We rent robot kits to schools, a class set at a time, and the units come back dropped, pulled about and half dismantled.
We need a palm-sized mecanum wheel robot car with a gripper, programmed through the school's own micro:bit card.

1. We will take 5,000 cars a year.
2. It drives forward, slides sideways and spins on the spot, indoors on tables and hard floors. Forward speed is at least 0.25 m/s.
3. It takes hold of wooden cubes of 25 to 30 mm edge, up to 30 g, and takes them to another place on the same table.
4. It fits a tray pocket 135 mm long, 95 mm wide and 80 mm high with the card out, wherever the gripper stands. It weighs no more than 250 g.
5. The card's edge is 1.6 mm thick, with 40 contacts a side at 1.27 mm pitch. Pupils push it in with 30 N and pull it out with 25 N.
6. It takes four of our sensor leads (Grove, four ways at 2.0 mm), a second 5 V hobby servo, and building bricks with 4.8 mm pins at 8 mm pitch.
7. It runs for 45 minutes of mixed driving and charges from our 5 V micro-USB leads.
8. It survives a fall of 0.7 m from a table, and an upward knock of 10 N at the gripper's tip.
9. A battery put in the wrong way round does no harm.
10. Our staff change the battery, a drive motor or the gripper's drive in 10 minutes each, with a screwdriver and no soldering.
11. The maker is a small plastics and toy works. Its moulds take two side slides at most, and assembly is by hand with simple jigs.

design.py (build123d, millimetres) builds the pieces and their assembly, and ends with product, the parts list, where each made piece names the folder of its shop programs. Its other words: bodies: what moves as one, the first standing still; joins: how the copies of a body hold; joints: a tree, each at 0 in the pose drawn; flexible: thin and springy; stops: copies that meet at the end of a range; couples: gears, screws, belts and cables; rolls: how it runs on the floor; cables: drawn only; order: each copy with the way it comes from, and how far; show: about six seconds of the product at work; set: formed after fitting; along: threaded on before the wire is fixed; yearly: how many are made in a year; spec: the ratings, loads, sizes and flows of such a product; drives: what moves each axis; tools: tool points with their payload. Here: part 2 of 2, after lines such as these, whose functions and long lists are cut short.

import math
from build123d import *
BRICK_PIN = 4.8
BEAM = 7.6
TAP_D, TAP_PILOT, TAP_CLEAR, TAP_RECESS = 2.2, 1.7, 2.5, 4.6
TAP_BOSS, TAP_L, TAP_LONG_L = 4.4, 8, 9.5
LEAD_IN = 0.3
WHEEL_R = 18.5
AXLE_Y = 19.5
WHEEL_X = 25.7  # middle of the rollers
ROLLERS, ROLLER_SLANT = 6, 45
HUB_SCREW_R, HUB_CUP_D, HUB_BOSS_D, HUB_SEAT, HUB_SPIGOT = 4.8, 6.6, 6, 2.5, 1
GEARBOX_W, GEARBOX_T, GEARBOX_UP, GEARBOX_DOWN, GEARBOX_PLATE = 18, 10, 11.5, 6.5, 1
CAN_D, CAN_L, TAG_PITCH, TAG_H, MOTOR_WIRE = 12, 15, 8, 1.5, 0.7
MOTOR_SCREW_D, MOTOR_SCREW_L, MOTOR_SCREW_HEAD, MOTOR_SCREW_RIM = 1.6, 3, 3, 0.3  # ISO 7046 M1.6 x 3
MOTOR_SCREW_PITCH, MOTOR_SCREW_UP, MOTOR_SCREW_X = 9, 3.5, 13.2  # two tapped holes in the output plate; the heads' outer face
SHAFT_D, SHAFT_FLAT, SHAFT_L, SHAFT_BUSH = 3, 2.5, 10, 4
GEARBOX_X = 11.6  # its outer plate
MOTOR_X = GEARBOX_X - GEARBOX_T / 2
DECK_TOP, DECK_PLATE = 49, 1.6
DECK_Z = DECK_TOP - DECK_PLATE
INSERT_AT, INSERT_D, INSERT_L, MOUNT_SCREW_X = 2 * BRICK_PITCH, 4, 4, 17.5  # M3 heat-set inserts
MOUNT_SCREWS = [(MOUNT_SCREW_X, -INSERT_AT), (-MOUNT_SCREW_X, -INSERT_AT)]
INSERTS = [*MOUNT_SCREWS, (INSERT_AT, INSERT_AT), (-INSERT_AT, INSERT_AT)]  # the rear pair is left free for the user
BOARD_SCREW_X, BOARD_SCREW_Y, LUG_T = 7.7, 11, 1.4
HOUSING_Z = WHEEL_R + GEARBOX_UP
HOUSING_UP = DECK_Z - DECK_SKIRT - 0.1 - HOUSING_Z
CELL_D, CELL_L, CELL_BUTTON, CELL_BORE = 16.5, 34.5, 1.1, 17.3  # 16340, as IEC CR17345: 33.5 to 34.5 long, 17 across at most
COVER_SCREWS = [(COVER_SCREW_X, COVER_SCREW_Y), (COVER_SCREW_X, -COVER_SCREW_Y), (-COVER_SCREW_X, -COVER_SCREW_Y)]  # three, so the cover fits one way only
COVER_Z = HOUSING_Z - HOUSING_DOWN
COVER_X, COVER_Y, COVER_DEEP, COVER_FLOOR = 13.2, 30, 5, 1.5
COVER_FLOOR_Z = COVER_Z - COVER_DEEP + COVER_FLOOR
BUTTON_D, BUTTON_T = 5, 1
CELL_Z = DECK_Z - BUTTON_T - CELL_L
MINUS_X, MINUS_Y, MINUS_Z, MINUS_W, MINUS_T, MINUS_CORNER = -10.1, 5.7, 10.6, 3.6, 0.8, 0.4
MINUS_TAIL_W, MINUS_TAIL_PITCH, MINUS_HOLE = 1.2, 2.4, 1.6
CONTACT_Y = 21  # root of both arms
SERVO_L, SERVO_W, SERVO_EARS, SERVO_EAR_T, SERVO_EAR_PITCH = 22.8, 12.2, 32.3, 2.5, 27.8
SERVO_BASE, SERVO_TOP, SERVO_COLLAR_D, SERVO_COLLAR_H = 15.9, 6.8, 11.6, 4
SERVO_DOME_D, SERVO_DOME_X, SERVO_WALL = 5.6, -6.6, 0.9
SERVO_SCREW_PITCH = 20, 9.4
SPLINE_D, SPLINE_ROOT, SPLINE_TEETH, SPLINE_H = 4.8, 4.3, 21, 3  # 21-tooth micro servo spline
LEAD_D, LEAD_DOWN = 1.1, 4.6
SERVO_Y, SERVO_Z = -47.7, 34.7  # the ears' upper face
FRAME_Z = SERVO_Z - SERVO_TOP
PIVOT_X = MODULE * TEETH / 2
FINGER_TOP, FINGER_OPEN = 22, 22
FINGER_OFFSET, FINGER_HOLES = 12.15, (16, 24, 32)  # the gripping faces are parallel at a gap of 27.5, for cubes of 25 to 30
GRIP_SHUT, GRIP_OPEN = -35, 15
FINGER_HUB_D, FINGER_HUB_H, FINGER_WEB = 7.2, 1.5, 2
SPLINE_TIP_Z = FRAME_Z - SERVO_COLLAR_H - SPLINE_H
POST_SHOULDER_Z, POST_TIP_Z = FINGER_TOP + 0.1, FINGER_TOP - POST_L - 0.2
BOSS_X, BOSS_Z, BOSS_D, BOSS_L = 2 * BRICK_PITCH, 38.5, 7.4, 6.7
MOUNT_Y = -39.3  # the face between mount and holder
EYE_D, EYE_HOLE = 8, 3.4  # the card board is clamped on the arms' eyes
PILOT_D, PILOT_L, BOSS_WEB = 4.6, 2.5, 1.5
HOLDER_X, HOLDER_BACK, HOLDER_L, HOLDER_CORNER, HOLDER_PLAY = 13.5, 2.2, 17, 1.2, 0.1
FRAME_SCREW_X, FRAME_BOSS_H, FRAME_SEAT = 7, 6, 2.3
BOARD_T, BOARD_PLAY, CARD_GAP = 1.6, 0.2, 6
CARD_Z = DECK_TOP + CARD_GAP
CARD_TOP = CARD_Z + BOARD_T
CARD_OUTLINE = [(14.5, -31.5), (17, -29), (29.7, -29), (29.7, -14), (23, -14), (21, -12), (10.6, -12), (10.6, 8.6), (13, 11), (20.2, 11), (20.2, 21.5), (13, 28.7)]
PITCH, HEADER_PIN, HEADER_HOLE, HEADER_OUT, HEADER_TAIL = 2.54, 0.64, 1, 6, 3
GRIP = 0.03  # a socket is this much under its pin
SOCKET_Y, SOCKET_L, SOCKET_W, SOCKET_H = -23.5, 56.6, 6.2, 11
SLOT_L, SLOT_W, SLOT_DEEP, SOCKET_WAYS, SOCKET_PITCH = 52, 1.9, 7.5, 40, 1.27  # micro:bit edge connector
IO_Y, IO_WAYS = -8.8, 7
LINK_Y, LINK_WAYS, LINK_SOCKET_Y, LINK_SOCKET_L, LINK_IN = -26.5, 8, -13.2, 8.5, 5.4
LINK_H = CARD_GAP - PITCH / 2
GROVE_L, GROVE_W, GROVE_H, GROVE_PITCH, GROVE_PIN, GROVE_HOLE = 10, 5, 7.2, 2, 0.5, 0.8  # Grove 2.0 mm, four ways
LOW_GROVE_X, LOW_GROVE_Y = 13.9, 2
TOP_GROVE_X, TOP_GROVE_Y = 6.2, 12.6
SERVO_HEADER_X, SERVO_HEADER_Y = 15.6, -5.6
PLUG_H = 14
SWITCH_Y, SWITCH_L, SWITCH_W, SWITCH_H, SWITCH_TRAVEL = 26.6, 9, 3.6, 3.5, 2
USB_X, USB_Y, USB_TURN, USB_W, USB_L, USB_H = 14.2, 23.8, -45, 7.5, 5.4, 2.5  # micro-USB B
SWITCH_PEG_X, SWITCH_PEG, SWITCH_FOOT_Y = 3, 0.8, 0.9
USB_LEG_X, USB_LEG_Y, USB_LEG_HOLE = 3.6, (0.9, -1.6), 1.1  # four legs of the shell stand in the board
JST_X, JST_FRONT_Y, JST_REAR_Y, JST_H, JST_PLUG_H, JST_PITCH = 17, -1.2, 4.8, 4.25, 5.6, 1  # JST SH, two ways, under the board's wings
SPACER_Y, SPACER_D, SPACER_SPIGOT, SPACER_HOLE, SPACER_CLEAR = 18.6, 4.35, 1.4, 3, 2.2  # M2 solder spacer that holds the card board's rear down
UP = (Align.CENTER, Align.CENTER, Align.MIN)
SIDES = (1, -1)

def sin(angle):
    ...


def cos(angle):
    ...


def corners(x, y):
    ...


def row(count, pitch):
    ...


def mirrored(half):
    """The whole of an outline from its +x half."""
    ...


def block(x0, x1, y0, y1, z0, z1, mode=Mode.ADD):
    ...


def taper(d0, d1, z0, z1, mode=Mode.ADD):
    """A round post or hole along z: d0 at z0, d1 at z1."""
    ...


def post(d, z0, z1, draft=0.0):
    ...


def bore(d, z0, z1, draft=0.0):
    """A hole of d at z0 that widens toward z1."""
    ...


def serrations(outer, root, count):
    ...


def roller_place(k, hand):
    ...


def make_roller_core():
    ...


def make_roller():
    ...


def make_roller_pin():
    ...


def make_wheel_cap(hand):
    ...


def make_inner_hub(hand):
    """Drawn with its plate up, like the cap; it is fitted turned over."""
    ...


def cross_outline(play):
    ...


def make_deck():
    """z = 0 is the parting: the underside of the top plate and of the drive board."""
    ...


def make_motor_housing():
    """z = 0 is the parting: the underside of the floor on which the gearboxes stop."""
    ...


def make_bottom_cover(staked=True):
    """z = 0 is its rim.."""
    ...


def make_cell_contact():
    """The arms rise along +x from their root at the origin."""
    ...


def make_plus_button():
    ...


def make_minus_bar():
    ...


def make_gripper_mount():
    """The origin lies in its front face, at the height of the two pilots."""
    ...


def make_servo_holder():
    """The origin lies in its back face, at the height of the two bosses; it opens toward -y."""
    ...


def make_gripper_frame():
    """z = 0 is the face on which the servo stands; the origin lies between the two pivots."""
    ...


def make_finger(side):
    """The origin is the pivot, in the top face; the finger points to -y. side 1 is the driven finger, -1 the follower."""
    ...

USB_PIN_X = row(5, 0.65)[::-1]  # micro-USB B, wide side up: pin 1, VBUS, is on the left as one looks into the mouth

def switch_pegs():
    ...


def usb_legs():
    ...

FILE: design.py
def drive_board_holes():
    """(x, y, diameter) of every hole that a screw, peg or pin passes."""
    holes = [(x, y, TAP_CLEAR) for x, y in corners(BOARD_SCREW_X, BOARD_SCREW_Y)]
    holes += [(MINUS_X, MINUS_Y + y, MINUS_HOLE) for y in row(2, MINUS_TAIL_PITCH)]
    holes += [(x, LINK_Y, HEADER_HOLE) for x in row(LINK_WAYS, PITCH)]
    holes += [(side * SERVO_HEADER_X + x, SERVO_HEADER_Y, HEADER_HOLE) for side in SIDES for x in row(3, PITCH)]
    holes += [(side * LOW_GROVE_X, LOW_GROVE_Y + y, GROVE_HOLE) for side in SIDES for y in row(4, GROVE_PITCH)]
    return holes + [(0, SPACER_Y, SPACER_HOLE), *switch_pegs()]


def card_board_holes():
    holes = [(side * INSERT_AT, INSERT_AT, BRICK_PIN) for side in SIDES]
    holes += [(x, y, EYE_HOLE) for x, y in MOUNT_SCREWS]  # behind the card socket
    holes += [(x, IO_Y + k * PITCH, HEADER_HOLE) for x in row(IO_WAYS, PITCH) for k in range(3)]
    holes += [(x, LINK_SOCKET_Y, HEADER_HOLE) for x in row(LINK_WAYS, PITCH)]
    holes += [(USB_X + x * cos(USB_TURN) - y * sin(USB_TURN), USB_Y + x * sin(USB_TURN) + y * cos(USB_TURN), USB_LEG_HOLE) for x, y in usb_legs()]
    return holes + [(0, SPACER_Y, SPACER_CLEAR), *switch_pegs()]


def card_outline():
    with BuildSketch() as outline:
        Polygon(*mirrored(CARD_OUTLINE), align=None)
        fillet(outline.vertices(), 2)
    return outline.sketch


def drilled_board(outline, holes):
    with BuildPart() as board:
        extrude(outline, amount=BOARD_T)
        with BuildSketch():
            for x, y, d in holes:
                with Locations((x, y)):
                    Circle(d / 2)
        extrude(amount=BOARD_T, mode=Mode.SUBTRACT)
    return board.part


def make_drive_board():
    return drilled_board(cross_outline(BOARD_PLAY), drive_board_holes())


def make_card_board():
    return drilled_board(card_outline(), card_board_holes())


# ---------------------------------------------------------------- bought: gearmotor. The origin is the output's axis in the outer plate

WORM_WHEEL, IDLER = (4.6, 7.1), (-1.6, 5.3)


def make_gearbox():
    with BuildPart() as gearbox:
        for z in (0, GEARBOX_PLATE - GEARBOX_T):
            block(-GEARBOX_W / 2, GEARBOX_W / 2, -GEARBOX_DOWN, GEARBOX_UP, z, z - GEARBOX_PLATE)
        block(-GEARBOX_W / 2, GEARBOX_W / 2, GEARBOX_UP - GEARBOX_PLATE, GEARBOX_UP, 0, -GEARBOX_T)
        with Locations((7.2, -4.7), (-7.2, -4.7), (-7.4, 8.9)):
            post(2.4, 0, -GEARBOX_T)
        post(SHAFT_BUSH, 0, 1.6)
        bore(SHAFT_D + 0.06, -GEARBOX_T, 2)
        with Locations(*[(x, MOTOR_SCREW_UP) for x in row(2, MOTOR_SCREW_PITCH)]):
            bore(MOTOR_SCREW_D, 0, -GEARBOX_PLATE)
    return gearbox.part


def make_motor_can():
    with BuildPart() as can:
        with Locations(Location((0, GEARBOX_UP, -GEARBOX_T / 2), (-90, 0, 0))):
            Cylinder(CAN_D / 2, CAN_L, align=UP)
            Box(CAN_D, GEARBOX_T, CAN_L, align=UP, mode=Mode.INTERSECT)
            post(5, CAN_L, CAN_L + 1)  # rear bearing
            for x in row(2, TAG_PITCH):
                block(x - 0.15, x + 0.15, -0.75, 0.75, CAN_L, CAN_L + TAG_H)  # solder tags
    return can.part


def make_motor_gears():
    inside = GEARBOX_PLATE - GEARBOX_T, -GEARBOX_PLATE
    with BuildPart() as gears:
        with Locations(Location((0, GEARBOX_UP - GEARBOX_PLATE, -GEARBOX_T / 2), (90, 0, 0))):
            post(2.6, 0, 4.8)  # worm
            for k in range(5):
                post(3.4, 0.5 + 0.9 * k, 0.9 + 0.9 * k)
        for (x, y), wheels in ((WORM_WHEEL, [(6.4, 20, -6, -4), (4, 12, -8.4, -6)]), (IDLER, [(9.6, 30, -8.6, -7.2), (2.4, 8, -3.2, -1.2)])):
            with Locations((x, y)):
                post(1.2, *inside)
            for d, count, z0, z1 in wheels:
                with BuildSketch(Plane.XY.offset(z0)):
                    with Locations((x, y)):
                        Polygon(*serrations(d, d - 0.8, count), align=None)
                extrude(amount=z1 - z0)
    return gears.part


def make_motor_shaft():
    with BuildPart() as shaft:
        post(SHAFT_D, -GEARBOX_T, SHAFT_L)
        chamfer(shaft.edges().group_by(Axis.Z)[-1], LEAD_IN)
        block(-2, 2, SHAFT_FLAT - SHAFT_D / 2, 2, 2, SHAFT_L, Mode.SUBTRACT)
        with BuildSketch(Plane.XY.offset(-3.1)):  # output gear
            Polygon(*serrations(8.6, 7.8, 28), align=None)
        extrude(amount=2)
        post(4.4, GEARBOX_PLATE - GEARBOX_T + 0.05, GEARBOX_PLATE - GEARBOX_T + 0.35)  # thrust collar
    return shaft.part


# ---------------------------------------------------------------- bought: servo. The origin is the output's axis at the ears; the output points to +z

SERVO_MOTOR_X, SERVO_DECK, SERVO_WIRE = -11.2, -1.2, 0.7  # motor, potentiometer and gears


def make_servo_case():
    collar_top = SERVO_TOP + SERVO_COLLAR_H
    with BuildPart() as case:
        with BuildSketch(Plane.XY.offset(-SERVO_BASE)):
            with Locations((-PIVOT_X, 0)):
                RectangleRounded(SERVO_L, SERVO_W, 0.6)
        extrude(amount=SERVO_BASE + SERVO_TOP)
        with BuildSketch():
            with Locations((-PIVOT_X, 0)):
                RectangleRounded(SERVO_EARS, SERVO_W, 1)
                with GridLocations(SERVO_EAR_PITCH, 0, 2, 1):
                    Circle(1, mode=Mode.SUBTRACT)
                with GridLocations(SERVO_EARS - 1.5, 0, 2, 1):
                    Rectangle(2, 1.1, mode=Mode.SUBTRACT)
        extrude(amount=SERVO_EAR_T)
        post(SERVO_COLLAR_D, SERVO_TOP, collar_top)
        with Locations((SERVO_DOME_X, 0)):
            post(SERVO_DOME_D, SERVO_TOP, collar_top)
        with Locations((-PIVOT_X, 0)):
            for z0, z1 in ((SERVO_WALL - SERVO_BASE, SERVO_DECK), (SERVO_DECK + SERVO_WALL, SERVO_TOP - SERVO_WALL)):  # motor room and gear room
                block(SERVO_WALL - SERVO_L / 2, SERVO_L / 2 - SERVO_WALL, SERVO_WALL - SERVO_W / 2, SERVO_W / 2 - SERVO_WALL, z0, z1, Mode.SUBTRACT)
            with GridLocations(*SERVO_SCREW_PITCH, 2, 2):
                post(2.2, -SERVO_BASE, SERVO_TOP)
                bore(1, -SERVO_BASE, 2)
                bore(2.2, -SERVO_BASE, 0.6 - SERVO_BASE)
            for seam in (4 - SERVO_BASE, SERVO_DECK):
                with BuildSketch(Plane.XY.offset(seam)):
                    with Locations((-PIVOT_X, 0)):
                        Rectangle(SERVO_L + 1, SERVO_W + 1)
                        RectangleRounded(SERVO_L - 0.3, SERVO_W - 0.3, 0.5, mode=Mode.SUBTRACT)
                extrude(amount=0.2, mode=Mode.SUBTRACT)
        bore(SERVO_COLLAR_D - 2 * SERVO_WALL, SERVO_TOP - SERVO_WALL, collar_top - SERVO_WALL)
        bore(SPLINE_D + 0.06, SERVO_TOP, collar_top)
        for x in (0, SERVO_MOTOR_X):
            with Locations((x, 0)):
                bore(1.3, SERVO_DECK, SERVO_DECK + SERVO_WALL)
        with Locations((SERVO_L / 2 - PIVOT_X, 0, LEAD_DOWN - SERVO_BASE)):
            Box(3, 3 * LEAD_D + 0.5, LEAD_D + 0.3, mode=Mode.SUBTRACT)  # where the lead comes out
    return case.part


def make_servo_output():
    top = SERVO_TOP + SERVO_COLLAR_H
    with BuildPart() as output:
        with BuildSketch(Plane.XY.offset(SERVO_TOP)):
            Polygon(*serrations(9.4, 8.6, 30), align=None)
        extrude(amount=SERVO_COLLAR_H - SERVO_WALL - 0.1)
        post(SPLINE_D, SERVO_TOP, top + 0.3)
        with BuildSketch(Plane.XY.offset(top + 0.3)):
            Polygon(*serrations(SPLINE_D, SPLINE_ROOT, SPLINE_TEETH), align=None)
        extrude(amount=SPLINE_H - 0.3)
        bore(2, top + SPLINE_H - 4.5, top + SPLINE_H)
    return output.part


def make_servo_motor():
    with BuildPart() as motor:
        with Locations((SERVO_MOTOR_X, 0)):
            post(10, SERVO_DECK - 12, SERVO_DECK)
            block(-4, 4, -5, 5, SERVO_DECK - 12, SERVO_DECK, Mode.INTERSECT)
            post(1, SERVO_DECK, 1.6)
    return motor.part


def make_servo_potentiometer():
    with BuildPart() as pot:
        post(9, SERVO_DECK - 4.5, SERVO_DECK)
        post(1.3, SERVO_DECK, SERVO_TOP - 0.05)
        for y in row(3, 2.5):
            block(-3.2, -2.8, y - 0.4, y + 0.4, 1.8 - SERVO_BASE + 0.8, SERVO_DECK - 4.5)
    return pot.part


def make_servo_board():
    low = 1.8 - SERVO_BASE
    with BuildPart() as board:
        block(-6, 3.4, -4.5, 4.5, low, low + 0.8)
        block(-2.4, 0.6, -2.5, 2.5, low + 0.8, low + 2.2)  # control chip
    return board.part


def make_servo_wires():
    """From the board to the motor's two tags, under the clear base."""
    level = 1.8 - SERVO_BASE - SERVO_WIRE / 2
    with BuildPart() as wires:
        for start, bow, tag in (((0.5, 1.5), (-6.5, 1.2), (SERVO_MOTOR_X - 0.6, -2.8)), ((-0.5, 3.4), (-6, 4.2), (SERVO_MOTOR_X - 0.6, 3.2))):
            with BuildLine(Plane.XY.offset(level)):
                way = ThreePointArc(start, bow, tag)
            with BuildSketch(Plane((*start, level), z_dir=way % 0)):
                Circle(SERVO_WIRE / 2)
            sweep()
            with Locations(tag):
                post(1.2, level - 0.4, SERVO_DECK - 12)
    return wires.part


def make_servo_gears():
    with BuildPart() as gears:
        with Locations((SERVO_DOME_X + 0.6, 0)):
            post(1.2, SERVO_DECK + SERVO_WALL, SERVO_TOP - SERVO_WALL)
        for x, d, count, z0, z1 in ((SERVO_MOTOR_X, 2.8, 9, 0, 1.6), (SERVO_DOME_X + 0.6, 8.4, 28, 0, 1), (SERVO_DOME_X + 0.6, 3.4, 10, 1, 3.2), (0, 9.4, 30, 1.4, 2.6), (0, 4.4, 13, 2.6, 5.4), (SERVO_DOME_X + 0.6, 8.4, 28, 3.6, 5.4)):
            with BuildSketch(Plane.XY.offset(z0)):
                with Locations((x, 0)):
                    Polygon(*serrations(d, d - 0.7, count), align=None)
            extrude(amount=z1 - z0)
        bore(1.3, 0, SERVO_TOP)
        with Locations((SERVO_MOTOR_X, 0)):
            bore(1, 0, 2)
    return gears.part


def make_servo_screws():
    with BuildPart() as screws:
        with Locations((-PIVOT_X, 0, -SERVO_BASE)):
            with GridLocations(*SERVO_SCREW_PITCH, 2, 2):
                post(2.2, 0, 0.6)
                post(1, 0.6, SERVO_BASE + 2)
                Box(1.3, 0.3, 0.8, mode=Mode.SUBTRACT)
                Box(0.3, 1.3, 0.8, mode=Mode.SUBTRACT)
    return screws.part


# ---------------------------------------------------------------- bought: what stands on the boards. z = 0 is the board's face


def make_card_socket():
    with BuildPart() as socket:
        with BuildSketch():
            RectangleRounded(SOCKET_L, SOCKET_W, 1.4)
        extrude(amount=SOCKET_H)
        chamfer(socket.edges().group_by(Axis.Z)[-1], 0.2)
        block(-SLOT_L / 2, SLOT_L / 2, -SLOT_W / 2, SLOT_W / 2, SOCKET_H - SLOT_DEEP, SOCKET_H, Mode.SUBTRACT)
        chamfer(socket.faces().sort_by(Axis.Z)[-1].inner_wires()[0].edges(), LEAD_IN)
    return socket.part


def make_socket_contacts():
    with BuildPart() as contacts:
        with Locations(*[(x, side * (SOCKET_W / 2 + 0.6), 0) for x in row(SOCKET_WAYS, SOCKET_PITCH) for side in SIDES]):
            Box(0.6, 1.2, 0.5, align=UP)
        with Locations(*[(x, side * (SLOT_W / 2 - 0.1), SOCKET_H - SLOT_DEEP) for x in row(SOCKET_WAYS, SOCKET_PITCH) for side in SIDES]):
            Box(0.6, 0.2, 4.5, align=UP)
    return contacts.part


def pin_row(ways, z0, z1, pitch=PITCH, size=HEADER_PIN, mode=Mode.ADD):
    with Locations(*[(x, 0, (z0 + z1) / 2) for x in row(ways, pitch)]):
        return Box(size, size, z1 - z0, mode=mode)


def socket_row(ways, z0, z1, pitch=PITCH, size=HEADER_PIN):
    return pin_row(ways, z0, z1, pitch, size - GRIP, Mode.SUBTRACT)


def make_header_bar(ways):
    """2.54 mm pin header, along x."""
    with BuildPart() as bar:
        Box(ways * PITCH, PITCH, PITCH, align=UP)
        with Locations(*[Location((x, side * PITCH / 2, 0), (0, 0, 45)) for x in row(ways + 1, PITCH) for side in SIDES]):
            Box(0.6, 0.6, PITCH, align=UP, mode=Mode.SUBTRACT)
        socket_row(ways, 0, PITCH)
    return bar.part


def make_header_pins(ways):
    with BuildPart() as pins:
        pin_row(ways, -HEADER_TAIL, PITCH + HEADER_OUT)
        chamfer(pins.edges().group_by(Axis.Z)[-1], 0.15)
    return pins.part


def make_link_pins():
    """The pins rise from the drive board and point rearward."""
    reach = LINK_SOCKET_Y - LINK_Y - LINK_SOCKET_L - 1.5 + LINK_IN
    with BuildPart() as pins:
        pin_row(LINK_WAYS, -HEADER_TAIL, LINK_H + HEADER_PIN / 2)
        with Locations(Location((0, 0, LINK_H), (-90, 0, 0))):
            pin_row(LINK_WAYS, 0, reach)
    return pins.part


def make_link_socket():
    """Hangs under the card board, its mouth toward -y; the origin is the row of solder tails."""
    with BuildPart() as socket:
        block(-LINK_WAYS * PITCH / 2, LINK_WAYS * PITCH / 2, -1.5 - LINK_SOCKET_L, -1.5, -PITCH, 0)
        with Locations(Location((0, 0, -PITCH / 2), (90, 0, 0))):
            socket_row(LINK_WAYS, 1.5 + LINK_SOCKET_L - HEADER_OUT - 0.5, 1.5 + LINK_SOCKET_L)
            pin_row(LINK_WAYS, -HEADER_PIN / 2, 1.5)
        pin_row(LINK_WAYS, -PITCH / 2, BOARD_T + 0.5)
    return socket.part


def make_grove_socket(surface):
    """Four ways along x; the latch side is +y. The surface-mounted one has a clip at each end."""
    with BuildPart() as socket:
        block(-GROVE_L / 2, GROVE_L / 2, -2, GROVE_W - 2, 0, GROVE_H)
        if surface:
            block(-2.6, 2.6, GROVE_W - 2, GROVE_W - 1.3, GROVE_H - 4, GROVE_H - 0.6)  # latch
        for side in SIDES:
            if surface:
                for y0, y1 in ((-2, -0.6), (GROVE_W - 3.2, GROVE_W - 1.6)):
                    block(side * GROVE_L / 2, side * (GROVE_L / 2 + 1.1), y0, y1, 0, GROVE_H - 1.4)
                block(side * GROVE_L / 2, side * (GROVE_L / 2 + 0.6), -0.6, GROVE_W - 3.2, 3, GROVE_H - 1.4)
            else:
                block(side * (GROVE_L / 2 - 1), side * GROVE_L / 2, 0, 1, 2.5, GROVE_H, Mode.SUBTRACT)
            block(side * 2.9, side * 3.8, GROVE_W - 3, GROVE_W - 2, 2.5, GROVE_H, Mode.SUBTRACT)  # key ways
        block(0.6 - GROVE_L / 2, GROVE_L / 2 - 0.6, -1.4, GROVE_W - 2.6, 1.8, GROVE_H, Mode.SUBTRACT)
        pin_row(4, 0, 2, GROVE_PITCH, GROVE_PIN, Mode.SUBTRACT)
    return socket.part


def make_grove_pins(surface):
    with BuildPart() as pins:
        pin_row(4, 0 if surface else -HEADER_TAIL, GROVE_H - 1.2, GROVE_PITCH, GROVE_PIN)
        if surface:
            for x in row(4, GROVE_PITCH):
                block(x - 0.3, x + 0.3, -3.8, -2, 0, 0.5)
            for side in SIDES:
                block(side * GROVE_L / 2, side * (GROVE_L / 2 + 0.4), -0.5, GROVE_W - 3.3, 0, 2.9)
    return pins.part


def make_switch_body():
    """Slide switch; the lever points to +y."""
    with BuildPart() as body:
        Box(SWITCH_L, SWITCH_W, SWITCH_H - 0.3, align=UP)
        block(-0.75 - SWITCH_TRAVEL / 2, 0.75 + SWITCH_TRAVEL / 2, 0.6, SWITCH_W / 2, 0.95, 2.55, Mode.SUBTRACT)
        block(-1.5 - SWITCH_TRAVEL / 2, 1.5 + SWITCH_TRAVEL / 2, -1, 0.6, 0.65, 2.85, Mode.SUBTRACT)
        with GridLocations(2 * SWITCH_PEG_X, 0, 2, 1):
            post(SWITCH_PEG, 0, -0.8)
    return body.part


def make_switch_frame():
    with BuildPart() as frame:
        block(-SWITCH_L / 2 + 0.2, SWITCH_L / 2 - 0.2, -SWITCH_W / 2, SWITCH_W / 2, SWITCH_H - 0.3, SWITCH_H)
        for side in SIDES:
            block(side * (SWITCH_L / 2 - 0.2), side * (SWITCH_L / 2 + 0.25), -1.3, 1.3, SWITCH_H - 0.3, SWITCH_H)
            block(side * SWITCH_L / 2, side * (SWITCH_L / 2 + 0.25), -1.3, 1.3, 1.4, SWITCH_H)
            for y in row(2, 2 * SWITCH_FOOT_Y):  # four feet are soldered down
                block(side * SWITCH_L / 2, side * (SWITCH_L / 2 + 0.25), y - 0.4, y + 0.4, 0, 1.4)
                block(side * SWITCH_L / 2, side * (SWITCH_L / 2 + 1), y - 0.4, y + 0.4, 0, 0.25)
        for x in row(3, 2.5):
            block(x - 0.3, x + 0.3, -SWITCH_W / 2 - 2, -SWITCH_W / 2, 0, 0.4)
    return frame.part


def make_switch_lever():
    with BuildPart() as lever:
        block(-0.75, 0.75, 0, SWITCH_W / 2 + 2, 1, 2.5)
        block(-1.5, 1.5, -0.95, 0.55, 0.7, 2.8)
    return lever.part


def make_usb_socket():
    """Micro-USB B; the mouth faces +y."""
    with BuildPart() as socket:
        with BuildSketch(Plane.XZ):
            Polygon(*mirrored([(2.7, 0), (USB_W / 2, 1), (USB_W / 2, USB_H)]), align=None)
        extrude(amount=USB_L / 2, both=True)
        with BuildSketch(Plane.XZ.offset(-USB_L / 2)):
            Polygon(*mirrored([(2.6, 0.3), (3.45, 1.1), (3.45, USB_H - 0.3)]), align=None)
            with Locations((0, 1.6)):
                Rectangle(5, 0.6, mode=Mode.SUBTRACT)
        extrude(amount=3.6, mode=Mode.SUBTRACT)
        for side in SIDES:
            block(side * 1.9, side * 2.5, -0.2, 1.4, USB_H - 0.4, USB_H, Mode.SUBTRACT)  # latch windows
        for x, y in usb_legs():
            block(x - 0.15, x + 0.15, y - 0.4, y + 0.4, -1.2, 1.2)
        for x in USB_PIN_X:
            block(x - 0.15, x + 0.15, -USB_L / 2 - 0.8, -USB_L / 2, 0, 0.2)
    return socket.part


def make_servo_plug():
    """z = 0 is its mouth."""
    with BuildPart() as plug:
        Box(3 * PITCH + 0.2, PITCH, PLUG_H, align=UP)
        socket_row(3, 0, HEADER_OUT)
        pin_row(3, HEADER_OUT, PLUG_H, size=1.8, mode=Mode.SUBTRACT)
        for x in row(3, PITCH):  # windows of the catches
            block(x - 0.7, x + 0.7, -PITCH / 2, 0.5 - PITCH / 2, 2.6, 4.2, Mode.SUBTRACT)
            for side in SIDES:
                block(x + side * 0.5, x + side * 0.7, -PITCH / 2, 0.4 - PITCH / 2, 4.2, 7, Mode.SUBTRACT)
    return plug.part


def make_motor_socket():
    """JST SH, two ways; the tails point to -y."""
    with BuildPart() as socket:
        block(-2, 2, -1, 1.9, 0, JST_H)
        block(-1.55, 1.55, -0.6, 1.5, 1, JST_H, Mode.SUBTRACT)
        block(-1.8, 1.8, 0.7, 1.5, 1, JST_H, Mode.SUBTRACT)  # key ways
        pin_row(2, 0, JST_H - 1, JST_PITCH, 0.3)
        for side in SIDES:
            block(side * JST_PITCH / 2 - 0.1, side * JST_PITCH / 2 + 0.1, -1.7, -1, 0, 0.2)
            block(side * 2, side * 2.2, 0.5, 1.9, 0, 1.2)  # solder tabs
    return socket.part


def make_motor_plug():
    with BuildPart() as plug:
        block(-1.5, 1.5, -0.55, 1.45, 1, JST_H)
        block(-1.75, 1.75, 0.75, 1.45, 1, JST_H)  # keys
        block(-2.5, 2.5, -0.9, 1.9, JST_H, JST_PLUG_H)
        socket_row(2, 1, JST_H - 0.9, JST_PITCH, 0.3)
        pin_row(2, JST_H - 0.6, JST_PLUG_H, JST_PITCH, 0.8, Mode.SUBTRACT)
    return plug.part


def make_spacer():
    with BuildPart() as spacer:
        post(SPACER_D, 0, CARD_GAP)
        post(SPACER_HOLE - 0.2, 0, -SPACER_SPIGOT)
        bore(2, -SPACER_SPIGOT, CARD_GAP)
    return spacer.part


def make_cell():
    with BuildPart() as cell:
        Cylinder(CELL_D / 2, CELL_L - CELL_BUTTON, align=UP)
        fillet(cell.edges().filter_by(GeomType.CIRCLE), 0.6)
        post(5.6, CELL_L - CELL_BUTTON, CELL_L)
    return cell.part


# ---------------------------------------------------------------- bought: fasteners


def make_screw(d, length, head_d, head_h, point=0.0):
    """Pan head with a cross recess."""
    with BuildPart() as screw:
        post(head_d, 0, head_h)
        fillet(screw.edges().group_by(Axis.Z)[-1], head_h * 0.5)
        post(d, point - length, 0)
        if point:
            taper(d, 0.4, point - length, -length)
        with Locations((0, 0, head_h)):
            Box(head_d * 0.55, d * 0.22, head_h * 1.2, mode=Mode.SUBTRACT)
            Box(d * 0.22, head_d * 0.55, head_h * 1.2, mode=Mode.SUBTRACT)
    return screw.part


def make_motor_screw():
    """Countersunk, with a cross recess; z = 0 is the top of its head."""
    with BuildPart() as screw:
        post(MOTOR_SCREW_HEAD, 0, -MOTOR_SCREW_RIM)
        taper(MOTOR_SCREW_HEAD, MOTOR_SCREW_D, -MOTOR_SCREW_RIM, -MOTOR_SCREW_RIM - (MOTOR_SCREW_HEAD - MOTOR_SCREW_D) / 2)
        post(MOTOR_SCREW_D, 0, -MOTOR_SCREW_L)
        Box(1.6, 0.35, 1.4, mode=Mode.SUBTRACT)
        Box(0.35, 1.6, 1.4, mode=Mode.SUBTRACT)
    return screw.part


def make_ring(outer, inner, z0, z1):
    with BuildPart() as ring:
        post(outer, z0, z1)
        bore(inner, z0, z1)
    return ring.part


# ---------------------------------------------------------------- places

# name, side of the car, y of the axle, hand of the rollers, angle at which it stands
WHEELS = [("front left", 1, -AXLE_Y, 1, 107), ("rear left", 1, AXLE_Y, -1, 85), ("front right", -1, -AXLE_Y, -1, 85), ("rear right", -1, AXLE_Y, 1, 100)]


def axle(side, x, y):
    """z outward along the axle, y up."""
    return Plane((side * x, y, WHEEL_R), x_dir=(0, side, 0), z_dir=(side, 0, 0)).location


MOTOR_AT = [axle(side, GEARBOX_X, y) for _, side, y, _, _ in WHEELS]
SHAFT_AT = [axle(side, GEARBOX_X, y) * Rot(0, 0, turn) for _, side, y, _, turn in WHEELS]
WHEEL_AT = [axle(side, WHEEL_X, y) * Rot(0, 0, turn) for _, side, y, _, turn in WHEELS]
HANDS = [wheel[3] for wheel in WHEELS]
ROLLER_AT = [at * roller_place(k, hand) for at, hand in zip(WHEEL_AT, HANDS) for k in range(ROLLERS)]
OVER = Rot(180, 0, 0)
SERVO_AT = Pos(PIVOT_X, SERVO_Y, SERVO_Z) * OVER
FINGER_AT = [Pos(side * PIVOT_X, SERVO_Y, FINGER_TOP) * Rot(0, 0, side * FINGER_OPEN) for side in SIDES]
LOW_GROVE_AT = [Pos(side * LOW_GROVE_X, LOW_GROVE_Y, DECK_TOP) * Rot(0, 0, side * 90) for side in SIDES]
TOP_GROVE_AT = [Pos(side * TOP_GROVE_X, TOP_GROVE_Y, CARD_TOP) * Rot(0, 0, -side * 90) for side in SIDES]
SERVO_HEADER_AT = [Pos(side * SERVO_HEADER_X, SERVO_HEADER_Y, DECK_TOP) for side in SIDES]
IO_AT = [Pos(0, IO_Y + k * PITCH, CARD_TOP) for k in range(3)]
SWITCH_AT = [Pos(0, SWITCH_Y, z) for z in (DECK_TOP, CARD_TOP)]
JST_AT = [Pos(side * JST_X, JST_FRONT_Y if y < 0 else JST_REAR_Y, DECK_Z) * Rot(0, 0, -side * 90) * OVER for _, side, y, _, _ in WHEELS]
MOTOR_SCREW_AT = [at * Pos(x, MOTOR_SCREW_UP, MOTOR_SCREW_X - GEARBOX_X) for at in MOTOR_AT for x in row(2, MOTOR_SCREW_PITCH)]

if __name__ == "__main__":
    roller, core, pin = make_roller(), make_roller_core(), make_roller_pin()
    cap, hub = {hand: make_wheel_cap(hand) for hand in SIDES}, {hand: make_inner_hub(hand) for hand in SIDES}
    gearbox, can, gears, shaft = make_gearbox(), make_motor_can(), make_motor_gears(), make_motor_shaft()
    screw, long_screw = make_screw(TAP_D, TAP_L, 4.2, 1.8, 1.7), make_screw(TAP_D, TAP_LONG_L, 4.2, 1.8, 1.7)
    mount_screw, insert = make_screw(3, 12, 5.6, 2.4), make_ring(INSERT_D, 3, -INSERT_L, 0)
    motor_screw, motor_socket, motor_plug = make_motor_screw(), make_motor_socket(), make_motor_plug()
    io_bar, io_pins, servo_bar, servo_pins = make_header_bar(IO_WAYS), make_header_pins(IO_WAYS), make_header_bar(3), make_header_pins(3)
    low_grove, low_pins, top_grove, top_pins = make_grove_socket(False), make_grove_pins(False), make_grove_socket(True), make_grove_pins(True)
    switch_body, switch_frame, switch_lever = make_switch_body(), make_switch_frame(), make_switch_lever()
    assembly = Compound(children=[
        Pos(0, 0, DECK_Z) * make_deck(),  # Deck-1
        Pos(0, 0, HOUSING_Z) * make_motor_housing(),  # Motor housing-1
        Pos(0, 0, COVER_Z) * make_bottom_cover(),  # Bottom cover-1
        *[Pos(x, y, DECK_TOP) * insert for x, y in INSERTS],  # Insert
        *[Pos(x, y, DECK_TOP) * long_screw for x, y in corners(BOARD_SCREW_X, BOARD_SCREW_Y)],  # Board screw
        *[Pos(x, y, COVER_Z - COVER_FLOOR) * OVER * screw for x, y in COVER_SCREWS],  # Cover screw
        Pos(0, 0, CELL_Z) * make_cell(),  # Cell-1
        Pos(0, CONTACT_Y, COVER_FLOOR_Z) * Rot(0, 0, -90) * make_cell_contact(),  # Cell contact-1
        Pos(0, 0, DECK_Z - BUTTON_T) * make_plus_button(),  # Plus button-1
        Plane.YZ.location * Pos(MINUS_Y, DECK_Z, MINUS_X - MINUS_T / 2) * make_minus_bar(),  # Minus bar-1
        *[at * gearbox for at in MOTOR_AT],  # Gearbox
        *[at * can for at in MOTOR_AT],  # Motor can
        *[at * gears for at in MOTOR_AT],  # Motor gears
        *[at * shaft for at in SHAFT_AT],  # Motor shaft
        *[at * motor_screw for at in MOTOR_SCREW_AT],  # Motor screw
        *[at * OVER * hub[1] for at, hand in zip(WHEEL_AT, HANDS) if hand > 0],  # Inner hub RH
        *[at * OVER * hub[-1] for at, hand in zip(WHEEL_AT, HANDS) if hand < 0],  # Inner hub LH
        *[at * cap[1] for at, hand in zip(WHEEL_AT, HANDS) if hand > 0],  # Wheel cap RH
        *[at * cap[-1] for at, hand in zip(WHEEL_AT, HANDS) if hand < 0],  # Wheel cap LH
        *[at * Rot(0, 0, 30 + 120 * k) * Pos(HUB_SCREW_R, 0, -HUB_SEAT) * OVER * screw for at in WHEEL_AT for k in range(3)],  # Wheel screw
        *[at * roller for at in ROLLER_AT],  # Roller
        *[at * core for at in ROLLER_AT],  # Roller core
        *[at * pin for at in ROLLER_AT],  # Roller pin
        Pos(0, MOUNT_Y, BOSS_Z) * make_gripper_mount(),  # Gripper mount-1
        *[Pos(x, y, CARD_TOP) * mount_screw for x, y in MOUNT_SCREWS],  # Mount screw

        Pos(0, MOUNT_Y, BOSS_Z) * make_servo_holder(),  # Servo holder-1
        *[Pos(side * BOSS_X, MOUNT_Y - PILOT_L - BOSS_WEB, BOSS_Z) * Rot(90, 0, 0) * long_screw for side in SIDES],  # Holder screw
        Pos(0, SERVO_Y, FRAME_Z) * make_gripper_frame(),  # Gripper frame-1
        *[Pos(side * FRAME_SCREW_X, MOUNT_Y, FRAME_Z - FRAME_SEAT) * OVER * screw for side in SIDES],  # Frame screw
        SERVO_AT * make_servo_case(),  # Servo case-1
        SERVO_AT * Rot(0, 0, -FINGER_OPEN) * make_servo_output(),  # Servo output-1
        SERVO_AT * make_servo_motor(),  # Servo motor-1
        SERVO_AT * make_servo_potentiometer(),  # Servo potentiometer-1
        SERVO_AT * make_servo_board(),  # Servo board-1
        SERVO_AT * make_servo_wires(),  # Servo wires-1
        SERVO_AT * make_servo_gears(),  # Servo gears-1
        SERVO_AT * make_servo_screws(),  # Servo case screws-1
        FINGER_AT[0] * make_finger(1),  # Driven finger-1
        FINGER_AT[1] * make_finger(-1),  # Follower finger-1
        Pos(PIVOT_X, SERVO_Y, SPLINE_TIP_Z - FINGER_WEB) * OVER * make_screw(2, 6, 4, 1.6),  # Spline screw-1
        Pos(-PIVOT_X, SERVO_Y, POST_TIP_Z - 0.5) * make_ring(7, 3.2, 0, 0.5),  # Pivot washer-1
        Pos(-PIVOT_X, SERVO_Y, POST_TIP_Z - 0.5) * OVER * screw,  # Pivot screw-1
        Pos(0, 0, DECK_Z) * make_drive_board(),  # Drive board-1
        Pos(0, LINK_Y, DECK_TOP) * make_header_bar(LINK_WAYS),  # Link header-1
        Pos(0, LINK_Y, DECK_TOP) * make_link_pins(),  # Link pins-1
        *[at * servo_bar for at in SERVO_HEADER_AT],  # Servo header
        *[at * servo_pins for at in SERVO_HEADER_AT],  # Servo header pins
        *[at * low_grove for at in LOW_GROVE_AT],  # Side socket
        *[at * low_pins for at in LOW_GROVE_AT],  # Side socket pins
        *[at * motor_socket for at in JST_AT],  # Motor socket
        *[at * motor_plug for at in JST_AT],  # Motor plug
        Pos(0, SPACER_Y, DECK_TOP) * make_spacer(),  # Board spacer-1
        Pos(0, SPACER_Y, CARD_TOP) * make_screw(2, 6, 4, 1.6),  # Spacer screw-1
        *[at * switch_body for at in SWITCH_AT],  # Switch body
        *[at * switch_frame for at in SWITCH_AT],  # Switch frame
        *[at * Pos(-SWITCH_TRAVEL / 2, 0, 0) * switch_lever for at in SWITCH_AT],  # Switch lever
        Pos(0, 0, CARD_Z) * make_card_board(),  # Card board-1
        Pos(0, LINK_SOCKET_Y, CARD_Z) * make_link_socket(),  # Link socket-1
        Pos(0, SOCKET_Y, CARD_TOP) * make_card_socket(),  # Card socket-1
        Pos(0, SOCKET_Y, CARD_TOP) * make_socket_contacts(),  # Card socket contacts-1
        IO_AT[0] * io_bar,  # Signal header-1
        IO_AT[1] * io_bar,  # Supply header-1
        IO_AT[2] * io_bar,  # Ground header-1
        IO_AT[0] * io_pins,  # Signal pins-1
        IO_AT[1] * io_pins,  # Supply pins-1
        IO_AT[2] * io_pins,  # Ground pins-1
        *[at * top_grove for at in TOP_GROVE_AT],  # Top socket
        *[at * top_pins for at in TOP_GROVE_AT],  # Top socket pins
        Pos(USB_X, USB_Y, CARD_TOP) * Rot(0, 0, USB_TURN) * make_usb_socket(),  # USB socket-1
        SERVO_HEADER_AT[0] * Pos(0, 0, PITCH) * make_servo_plug(),  # Servo plug-1
    ])

# The servo lead: each point of the middle wire, and the way across the ribbon from brown to orange
LEAD_Z = SERVO_Z + SERVO_BASE - LEAD_DOWN
LEAD_PAD_Z, LEAD_PAD_PITCH = SERVO_Z + SERVO_BASE - 2.6 - LEAD_D / 2, 2.5  # the pads on the servo's board
LEAD_WAY = [
    ((SERVO_L / 2 - 0.8, SERVO_Y, LEAD_Z), (0, 1, 0)), ((HOLDER_X + 1, SERVO_Y, LEAD_Z), (0, 1, 0)), ((19.5, -47, 46.2), (-0.4, 0.8, 0.5)), ((23.5, -43.5, 47.3), (-0.5, 0, 0.9)), ((25, -37.5, 49.2), (-0.4, -0.2, 0.9)),
    ((25, -31, 51), (-0.6, -0.2, 0.8)), ((25, -24, 52.2), (-0.9, 0, 0.4)), ((25, -17, 52.4), (-1, 0, 0)),  # under the card board
    ((25, -11, 54), (-1, 0, 0)), ((24.7, -7, 58.5), (-1, 0, -0.1)), ((23.8, -5.6, 64), (-0.9, 0, -0.4)), ((20.5, -5.6, 68.8), (-0.2, 0, -1)),
]
PLUG_TOP = DECK_TOP + PITCH + PLUG_H


def run(points):
    """Points of a cable, each with the way in which it runs there."""
    points = [Vector(p) for p in points]
    ways = [(points[min(k + 1, len(points) - 1)] - p).normalized() if k == 0 else (p - points[k - 1]).normalized() + ((points[k + 1] - p).normalized() if k + 1 < len(points) else Vector()) for k, p in enumerate(points)]
    return [["chassis", [round(v, 2) for v in p], [round(v, 2) for v in way.normalized()]] for p, way in zip(points, ways)]


def servo_wire(k):
    x, pad = SERVO_HEADER_X + k * PITCH, (PIVOT_X + 1.2, SERVO_Y + k * LEAD_PAD_PITCH, LEAD_PAD_Z)
    return run([pad] + [Vector(p) + Vector(across).normalized() * k * LEAD_D for p, across in LEAD_WAY] + [(x, SERVO_HEADER_Y, PLUG_TOP + 0.5), (x, SERVO_HEADER_Y, PLUG_TOP - 3), (x, SERVO_HEADER_Y, DECK_TOP + PITCH + HEADER_OUT)])


def motor_wire(n, k):
    """From a tag over the can, past the post and over the housing's wall, and up into the plug. k is 1 for the tag nearer the car's end."""
    _, side, axle_y, _, _ = WHEELS[n]
    end = 1 if axle_y > 0 else -1
    can, wall, plug = HOUSING_Z + CAN_L, HOUSING_Z + HOUSING_UP, DECK_Z - JST_PLUG_H
    tag, pin = AXLE_Y + k * TAG_PITCH / 2, end * JST_AT[n].position.Y + k * JST_PITCH / 2
    way = [(MOTOR_X + 0.4, tag, can + 0.8), *([(9.4, 22.6, can + 0.8), (10.9, 19.5, can + 0.8), (11.1, 16.4, can + 0.6)] if k > 0 else [(8.6, 14.9, can + 0.6)])]
    way += [(10.7 + 0.45 * k, 13.4, can - 1.1), (11.6 + 0.4 * k, 10.6 + 0.3 * k, wall + 1.3), (13.7 + 0.2 * k, (pin + 12) / 2.2 + 0.3 * k, wall + 0.8), (14.5 + 0.3 * k, (3 * pin + 8) / 4, plug - 2.2), (15.9, pin, plug - 3.2), (JST_X, pin, plug - 0.8), (JST_X, pin, plug + 1.8)]
    return run([(side * x, end * y, z) for x, y, z in way])


def copies(name, numbers):
    return [f"{name}-{n}" for n in numbers]


def made(folder, material, finish):
    return {"folder": folder, "material": material, "finish": finish}


def bought(name, material, finish, grams, **more):
    return {"bought": name, "material": material, "finish": finish, "grams": grams, **more}


def thread(male, d, pitch, z0, z1, x=0, y=0):
    return {"male": male, "d": d, "pitch": pitch, "from": [x, y, z0], "to": [x, y, z1]}


BLACK, MATT_BLACK, YELLOW, CREAM = "#17181b plastic", "#262626 plastic", "#e0d04c plastic", "#e6dfbc plastic"
GEARMOTOR = "N20 worm gear motor, right-angle gearbox 18 x 10, 3.7 V 0.35 A stalled, 150 rpm, 0.035 N m, on two leads"
SERVO = "hobby servo micro 9 g, plastic gears, 4.8 V 0.7 A, 0.18 N m, on a 90 mm lead"
SWITCH = "slide switch SPDT, surface mount with two pegs and four frame feet, 9 x 3.6, right angle, 6 V 0.3 A"
CARD_SOCKET = "micro:bit edge connector, upright, 2 x 40 contacts at 1.27 mm, surface mount"
SIDE_SOCKET, TOP_SOCKET = "Grove socket 1x4, 2 mm pitch, upright, through hole", "Grove socket 1x4, 2 mm pitch, upright, surface mount"
IO_HEADER, SERVO_HEADER, LINK_HEADER = "pin header 1x7, 2.54 mm pitch, straight", "male header strip, 3 ways at 2.54 mm, upright", "pin header 1x8, 2.54 mm pitch, angled, raised"
SERVO_PARTS = ["Servo case-1", "Servo output-1", "Servo motor-1", "Servo potentiometer-1", "Servo board-1", "Servo wires-1", "Servo gears-1", "Servo case screws-1"]
FOUR, TWO, IO_ROWS = range(1, 5), (1, 2), ("Signal", "Supply", "Ground")

bodies, joints, drives, rolling, joins, wheel_steps, press_steps = {"chassis": ["Deck-1"]}, [], [], [], [], [], []
for w, (name, side, y, hand, _) in enumerate(WHEELS):
    wheel, out, own = f"{name} wheel", [side, 0, 0], range(w * ROLLERS + 1, (w + 1) * ROLLERS + 1)
    mark = f"{'RH' if hand > 0 else 'LH'}-{HANDS[:w + 1].count(hand)}"
    screws = copies("Wheel screw", range(3 * w + 1, 3 * w + 4))
    bodies[wheel] = [f"Motor shaft-{w + 1}", f"Inner hub {mark}", f"Wheel cap {mark}", *screws, *copies("Roller pin", own)]
    joints.append({"name": wheel, "type": "hinge", "on": "chassis", "moves": wheel, "at": [side * WHEEL_X, y, WHEEL_R], "axis": [1, 0, 0]})
    drives.append({"joint": wheel, "by": [f"Gearbox-{w + 1}", f"Motor shaft-{w + 1}"], "rated": 0.012, "peak": 0.035, "speed": 900})
    rolling.append([wheel, *copies("Roller", own)])
    joins += [[f"Inner hub {mark}", f"Motor shaft-{w + 1}", "press"], [f"Motor plug-{w + 1}", f"Motor socket-{w + 1}", "press"]]
    laid = []
    for n in own:
        at = Plane(ROLLER_AT[n - 1])
        bodies[f"roller {n}"] = [f"Roller-{n}", f"Roller core-{n}"]
        joints.append({"name": f"roller {n}", "type": "hinge", "on": wheel, "moves": f"roller {n}", "at": list(at.origin), "axis": list(at.z_dir)})
        joins.append([f"Roller-{n}", f"Roller core-{n}", "overmould"])
        wheel_steps.append({"group": f"roller {n}", "steps": [{"put": [f"Roller core-{n}"]}, {"put": [f"Roller-{n}"], "from": list(at.z_dir), "travel": 26}]})  # the tread is not slid on but moulded round its core
        laid += [{"put": [name], "from": list(at.z_dir), "travel": 30} for name in (f"@roller {n}", f"Roller pin-{n}")]  # into its cradle, then the pin through it
    wheel_steps.append({"group": wheel, "steps": [
        {"put": [f"Inner hub {mark}"]},
        *laid,
        {"put": [f"Wheel cap {mark}"], "from": out, "travel": 20},
        {"put": screws, "from": [-side, 0, 0], "travel": 20}]})
    press_steps.append({"put": [f"@{wheel}"], "from": out, "travel": 30})

bodies["driven finger"] = ["Servo output-1", "Driven finger-1", "Spline screw-1"]
bodies["follower finger"] = ["Follower finger-1"]
joints += [
    {"name": "grip", "type": "hinge", "on": "chassis", "moves": "driven finger", "at": [PIVOT_X, SERVO_Y, FINGER_TOP], "axis": [0, 0, 1], "range": [GRIP_SHUT, GRIP_OPEN]},
    {"name": "follower", "type": "hinge", "on": "chassis", "moves": "follower finger", "at": [-PIVOT_X, SERVO_Y, FINGER_TOP], "axis": [0, 0, 1]},
]
for n, name in enumerate(("drive switch", "card switch"), 1):
    bodies[name] = [f"Switch lever-{n}"]
    joints.append({"name": name, "type": "slide", "on": "chassis", "moves": name, "at": list(SWITCH_AT[n - 1].position), "axis": [1, 0, 0], "range": [0, SWITCH_TRAVEL]})

ON_DRIVE_BOARD = ["Link pins-1", "Plus button-1", "Minus bar-1", "Board spacer-1", "Switch frame-1", *copies("Motor socket", FOUR), *copies("Servo header pins", TWO), *copies("Side socket pins", TWO)]
ON_CARD_BOARD = ["Link socket-1", "Card socket contacts-1", "Signal pins-1", "Supply pins-1", "Ground pins-1", "USB socket-1", "Switch frame-2", *copies("Top socket pins", TWO)]
ABOVE, BELOW, FRONT = [0, 0, 1], [0, 0, -1], [0, -1, 0]
FOLLOWER_TIP = list((FINGER_AT[1] * Pos(-FINGER_OFFSET, -FINGER_HOLES[-1] - 3, -BEAM)).position)


def put(names, way=None, travel=15):
    return {"put": names, **({"from": way, "travel": travel} if way else {})}


product = {
    "name": "Mecanum rover with gripper and micro:bit card board",
    "yearly": 5000,
    "pieces": {
        "Deck": made("deck", "ABS", "#54565b plastic"),
        "Motor housing": made("motor_housing", "ABS", BLACK),
        "Bottom cover": {**made("bottom_cover", "ABS", BLACK), "set": True},
        "Inner hub RH": made("inner_hub_rh", "ABS", BLACK),
        "Inner hub LH": made("inner_hub_lh", "ABS", BLACK),
        "Wheel cap RH": made("wheel_cap_rh", "ABS", BLACK),
        "Wheel cap LH": made("wheel_cap_lh", "ABS", BLACK),
        "Roller": made("roller", "TPE", YELLOW),
        "Roller core": made("roller_core", "acetal (POM)", YELLOW),
        "Roller pin": made("roller_pin", "stainless steel 304", "stainless steel"),
        "Gripper mount": made("gripper_mount", "PA6", MATT_BLACK),
        "Servo holder": made("servo_holder", "ABS", "#7b7d82 plastic"),
        "Gripper frame": made("gripper_frame", "PA6", MATT_BLACK),
        "Driven finger": made("driven_finger", "PA6", MATT_BLACK),
        "Follower finger": made("follower_finger", "PA6", MATT_BLACK),
        "Cell contact": {**made("cell_contact", "stainless spring steel 301", "nickel"), "flexible": True},
        "Plus button": made("plus_button", "brass C260", "nickel"),
        "Minus bar": made("minus_bar", "brass C260", "nickel"),
        "Drive board": made("drive_board", "FR4", "#202124 plastic"),
        "Card board": made("card_board", "FR4", "#202124 plastic"),
        "Gearbox": bought(GEARMOTOR, "brass", "brass", 4, threads=[thread(False, MOTOR_SCREW_D, 0.35, 0, -GEARBOX_PLATE, x, MOTOR_SCREW_UP) for x in row(2, MOTOR_SCREW_PITCH)]),
        "Motor can": bought(GEARMOTOR, "steel", "zinc steel", 5.3),
        "Motor gears": bought(GEARMOTOR, "steel", "steel", 1.2),
        "Motor shaft": bought(GEARMOTOR, "steel", "steel", 1.5),
        "Servo case": bought(SERVO, "PC", "#1738b8 clear", 2.8),
        "Servo output": bought(SERVO, "acetal (POM)", "white plastic", 0.35, threads=[thread(False, 2, 0.4, SERVO_TOP + SERVO_COLLAR_H + SPLINE_H, SERVO_TOP + SERVO_COLLAR_H + SPLINE_H - 4.5)]),
        "Servo motor": bought(SERVO, "steel", "zinc steel", 3.6),
        "Servo potentiometer": bought(SERVO, "PA6", "black plastic", 0.9),
        "Servo board": bought(SERVO, "FR4", "#1c3c8c plastic", 0.3),
        "Servo wires": bought(SERVO, "copper in PVC", "white plastic", 0.04),
        "Servo gears": bought(SERVO, "acetal (POM)", "white plastic", 0.45),
        "Servo case screws": bought(SERVO, "steel", "zinc steel", 0.4),
        "Servo plug": bought("servo plug, 3 ways, 2.54 mm pitch, crimped on the servo's lead", "PA6", "black plastic", 0.4),
        "Cell": bought("lithium-ion cell IMR 16340, high drain, 3.7 V, 0.7 Ah, 7 A", "nickel steel can with filling", "#2f6fb0 plastic", 17),
        "Motor socket": bought("JST SH socket, 2 ways, upright, surface mount, 1 A", "PA6", CREAM, 0.06),
        "Motor plug": bought("JST SH plug, 2 ways, 1 A, crimped on the motor's leads", "PA6", CREAM, 0.04),
        "Board spacer": bought("solder spacer M2 x 6, round, tapped through", "steel", "tin", 0.6, threads=[thread(False, 2, 0.4, CARD_GAP, -SPACER_SPIGOT)]),
        "Link header": bought(LINK_HEADER, "PBT-GF30", "black plastic", 0.16),
        "Link pins": bought(LINK_HEADER, "brass", "gold", 0.47),
        "Link socket": bought("pin header, female 1x8, 2.54 mm pitch, angled", "PBT-GF30", "black plastic", 0.7),
        "Servo header": bought(SERVO_HEADER, "PBT-GF30", "black plastic", 0.06),
        "Servo header pins": bought(SERVO_HEADER, "brass", "tin", 0.12),
        "Side socket": bought(SIDE_SOCKET, "PA6", "#d9ccb0 plastic", 0.22),
        "Side socket pins": bought(SIDE_SOCKET, "brass", "tin", 0.08),
        "Top socket": bought(TOP_SOCKET, "PA6", CREAM, 0.3),
        "Top socket pins": bought(TOP_SOCKET, "brass", "tin", 0.1),
        "Card socket": bought(CARD_SOCKET, "PPS-GF40", "#2a2c33 plastic", 4),
        "Card socket contacts": bought(CARD_SOCKET, "phosphor bronze", "tin", 0.6),
        "Signal header": bought(IO_HEADER + ", yellow", "PBT-GF30", "#e8b830 plastic", 0.14),
        "Signal pins": bought(IO_HEADER + ", yellow", "brass", "tin", 0.28),
        "Supply header": bought(IO_HEADER + ", red", "PBT-GF30", "#d8434f plastic", 0.14),
        "Supply pins": bought(IO_HEADER + ", red", "brass", "tin", 0.28),
        "Ground header": bought(IO_HEADER + ", black", "PBT-GF30", "black plastic", 0.14),
        "Ground pins": bought(IO_HEADER + ", black", "brass", "tin", 0.28),
        "USB socket": bought("micro-USB B socket with four through-hole shell legs, 5 V 1 A", "stainless steel 304", "stainless steel", 0.25),
        "Switch body": bought(SWITCH, "PA6", "black plastic", 0.12),
        "Switch frame": bought(SWITCH, "steel", "tin", 0.1),
        "Switch lever": bought(SWITCH, "PA6", "black plastic", 0.02),
        "Motor screw": bought("countersunk screw ISO 7046 M1.6 x 3, cross recess, with locking patch", "steel", "zinc steel", 0.06, threads=[thread(True, MOTOR_SCREW_D, 0.35, -1, -MOTOR_SCREW_L)]),
        "Spacer screw": {"bought": "ISO7045 M2x6", "finish": "blackened steel"},
        "Insert": {"bought": "INSERT M3x4"},
        "Mount screw": {"bought": "ISO7045 M3x12", "finish": "blackened steel"},  # bought with a nylon locking patch
        "Board screw": {"bought": "TAPPING 2.2x9.5"},
        "Holder screw": {"bought": "TAPPING 2.2x9.5", "finish": "blackened steel"},
        "Cover screw": {"bought": "TAPPING 2.2x8"},
        "Wheel screw": {"bought": "TAPPING 2.2x8"},
        "Frame screw": {"bought": "TAPPING 2.2x8"},
        "Pivot screw": {"bought": "TAPPING 2.2x8"},
        "Pivot washer": {"bought": "ISO7089 M3"},
        "Spline screw": {"bought": "ISO7045 M2x6"},
    },
    "bodies": bodies,
    "joins": [
        *joins,
        *[[name, "Deck-1", "press"] for name in copies("Insert", FOUR)],  # melted in, and held by their knurls
        *[[name, "Drive board-1", "solder"] for name in ON_DRIVE_BOARD],
        *[[name, "Card board-1", "solder"] for name in ON_CARD_BOARD],
        *[[f"{name} header-1", f"{name} pins-1", "press"] for name in IO_ROWS],
        *[[f"Servo header-{n}", f"Servo header pins-{n}", "press"] for n in TWO],
        ["Bottom cover-1", "Cell contact-1", "stake"],  # with a hot punch
        ["Servo case-1", "Servo holder-1", "snap"],
        ["Servo plug-1", "Servo header pins-1", "press"],  # these two and the motors' plugs go on by hand and grip by their contact springs
        ["Link socket-1", "Link pins-1", "press"],
    ],
    "joints": joints,
    "stops": [{"joint": "grip", "at": GRIP_OPEN, "between": ["Driven finger-1", "Follower finger-1"]}],
    "couples": [{"follows": "follower", "drive": "grip", "ratio": -1, "between": ["Follower finger-1", "Driven finger-1"]}],
    "drives": [*drives, {"joint": "grip", "by": ["Servo case-1", "Servo output-1"], "rated": 0.06, "peak": 0.18, "speed": 500}],
    "tools": [{"on": "Driven finger-1", "at": [0, SERVO_Y - FINGER_HOLES[-1], FINGER_TOP - BEAM / 2], "payload_kg": 0.03}],  # it has no lift: it pinches its load and slides it over the floor
    "rolls": {"along": FRONT, "wheels": rolling},  # it also slides sideways and spins on the spot, on its rollers
    # Supply rails
    #   VBAT  high-drain 16340 cell, 3.2 to 4.2 V, 7 A. A 4.5 A resettable fuse sits beside the plus button, ahead of all else; the protection in the minus lead trips at 5 to 9 A
    #   VM    VBAT behind the main switch's transistor: four motors, held to 0.38 A each by the bridges' sense resistors, and the step-up converter
    #   +5V   step-up converter, 1.5 A, with a resettable fuse of its own: the two servo headers only (0.7 A each, stalled)
    #   +3V3  regulator on the card board, 0.6 A: the card, its headers and all four Grove sockets, so that the I2C bus has one level and goes off with the card
    #   +3V0  regulator on the drive board: the controller, which runs down to 2.4 V
    #   VBUS  micro-USB, 5 V 0.3 A: the charger on the card board, which feeds the cell through the link header
    #   peak  1.5 A motors + 1.3 A step-up + 0.1 A card = 2.9 A, and 4.3 A with a second servo stalled; cell and path have 0.17 ohm, so VM stays over 2.8 V on a cell at 3.5 V
    # Loads
    #   wheel motors   one DRV8847 for the left pair, one for the right; a red and a black lead from each to its keyed plug under the board's wing
    #   grip servo     its own driver and potentiometer; three-wire lead to the left servo header
    #   cell           plus button under the drive board; minus by the cover's contact and the minus bar. Two thermistors beside it: one stops the charger, by the other the controller stops the drives
    #   stop           the drive board's slide switch takes VBAT off the motors and the servos
    "cables": [
        *[{"d": LEAD_D, "finish": finish, "through": servo_wire(k)} for k, finish in ((-1, "#5a2c22 plastic"), (0, "#c8321e plastic"), (1, "#f08a28 plastic"))],
        *[{"d": MOTOR_WIRE, "finish": finish, "through": motor_wire(n, k)} for n in range(len(WHEELS)) for k, finish in zip(SIDES, ("#c8321e plastic", "black plastic"))],
    ],
    "order": [
        put(["Motor housing-1"]),
        *[step for n, (_, side, _, _, _) in enumerate(WHEELS, 1) for step in (  # each motor's plug and leads go up through the floor ahead of it
            put([f"{part}-{n}" for part in ("Gearbox", "Motor can", "Motor gears", "Motor shaft")], BELOW, 45),
            put(copies("Motor screw", (2 * n - 1, 2 * n)), [side, 0, 0]))],
        {"group": "deck", "steps": [put(["Deck-1"]), put(copies("Insert", FOUR), ABOVE)]},
        put(["@deck"], ABOVE),
        {"group": "drive board", "steps": [
            put(["Drive board-1"]),
            put(["Plus button-1", *copies("Motor socket", FOUR)], BELOW),
            put(["Switch body-1", "Switch frame-1", "Switch lever-1"], ABOVE),
            put(["Board spacer-1"], ABOVE),
            put(["Minus bar-1"], BELOW),
            put(["Link header-1", "Link pins-1"], ABOVE),
            *[put([f"{name}-{n}", f"{name} pins-{n}"], ABOVE) for name in ("Servo header", "Side socket") for n in TWO]]},
        put(["@drive board"], ABOVE, 45),
        put(copies("Board screw", FOUR), ABOVE),
        put(copies("Motor plug", FOUR), BELOW, 8),
        put(["Cell-1"], BELOW, 40),
        {"group": "cover", "steps": [put(["Bottom cover-1"]), put(["Cell contact-1"], ABOVE)]},
        put(["@cover"], BELOW),
        put(copies("Cover screw", (1, 2, 3)), BELOW),
        *wheel_steps,
        *press_steps,
        put(["Gripper mount-1"], FRONT, 30),
        {"group": "card board", "steps": [
            put(["Card board-1"]),
            put(["Card socket-1", "Card socket contacts-1"], ABOVE),
            put(["Switch body-2", "Switch frame-2", "Switch lever-2"], ABOVE),
            put(["USB socket-1"], ABOVE),
            *[put([f"Top socket-{n}", f"Top socket pins-{n}"], ABOVE) for n in TWO],
            *[put([f"{name} header-1", f"{name} pins-1"], ABOVE) for name in IO_ROWS],
            put(["Link socket-1"], BELOW)]},
        {"put": ["@card board"], "path": [[0, LINK_IN + 0.3, 0], [0, 0, 20]]},
        put([*copies("Mount screw", TWO), "Spacer screw-1"], ABOVE),
        {"group": "gripper", "steps": [
            put(["Servo holder-1"]),
            put(SERVO_PARTS, FRONT, 20),
            put(["Gripper frame-1"], BELOW, 20),
            put(copies("Frame screw", TWO), BELOW),
            put(["Driven finger-1"], BELOW),
            put(["Spline screw-1"], BELOW),
            put(["Follower finger-1"], BELOW),
            put(["Pivot washer-1"], BELOW),
            put(["Pivot screw-1"], BELOW)]},
        put(["@gripper"], FRONT, 20),
        put(copies("Holder screw", TWO), FRONT),
        put(["Servo plug-1"], ABOVE),
    ],
    "show": [
        {"move": {"grip": 10}, "seconds": 0.7},
        {"move": {"roll": 70}, "seconds": 1.6},
        {"move": {"grip": -33}, "seconds": 1},
        {"move": {"roll": 0}, "seconds": 1.6},
        {"move": {"grip": 0}, "seconds": 1},
    ],
    "spec": {
        "grams": 220,
        "size": [77, 115, None],
        "volts": 3.7,
        "work": [{"drive": "grip", "by": "motor", "out": "follower", "travel": GRIP_OPEN - GRIP_SHUT, "newtons": 75, "rated": 180}],
        "loads": [
            {"on": "Card socket-1", "newtons": 30, "way": BELOW},  # a card is pushed in
            {"on": "Card socket-1", "newtons": 25, "way": ABOVE},  # and pulled out
            {"on": "USB socket-1", "newtons": 35, "way": [-1, -1, 0]},  # the charging plug
            {"on": "USB socket-1", "newtons": 10, "way": ABOVE},  # a tug on its lead
            {"on": "Top socket-1", "newtons": 20, "way": ABOVE},  # a Grove plug is pulled
            {"on": "Follower finger-1", "newtons": 10, "way": ABOVE, "at": FOLLOWER_TIP},  # a knock
            {"on": "Gripper frame-1", "newtons": 20, "way": [0, 1, 0]},  # a brick is pressed on its pins
            {"joint": "grip", "newton_metres": 0.18},
        ],
    },
}
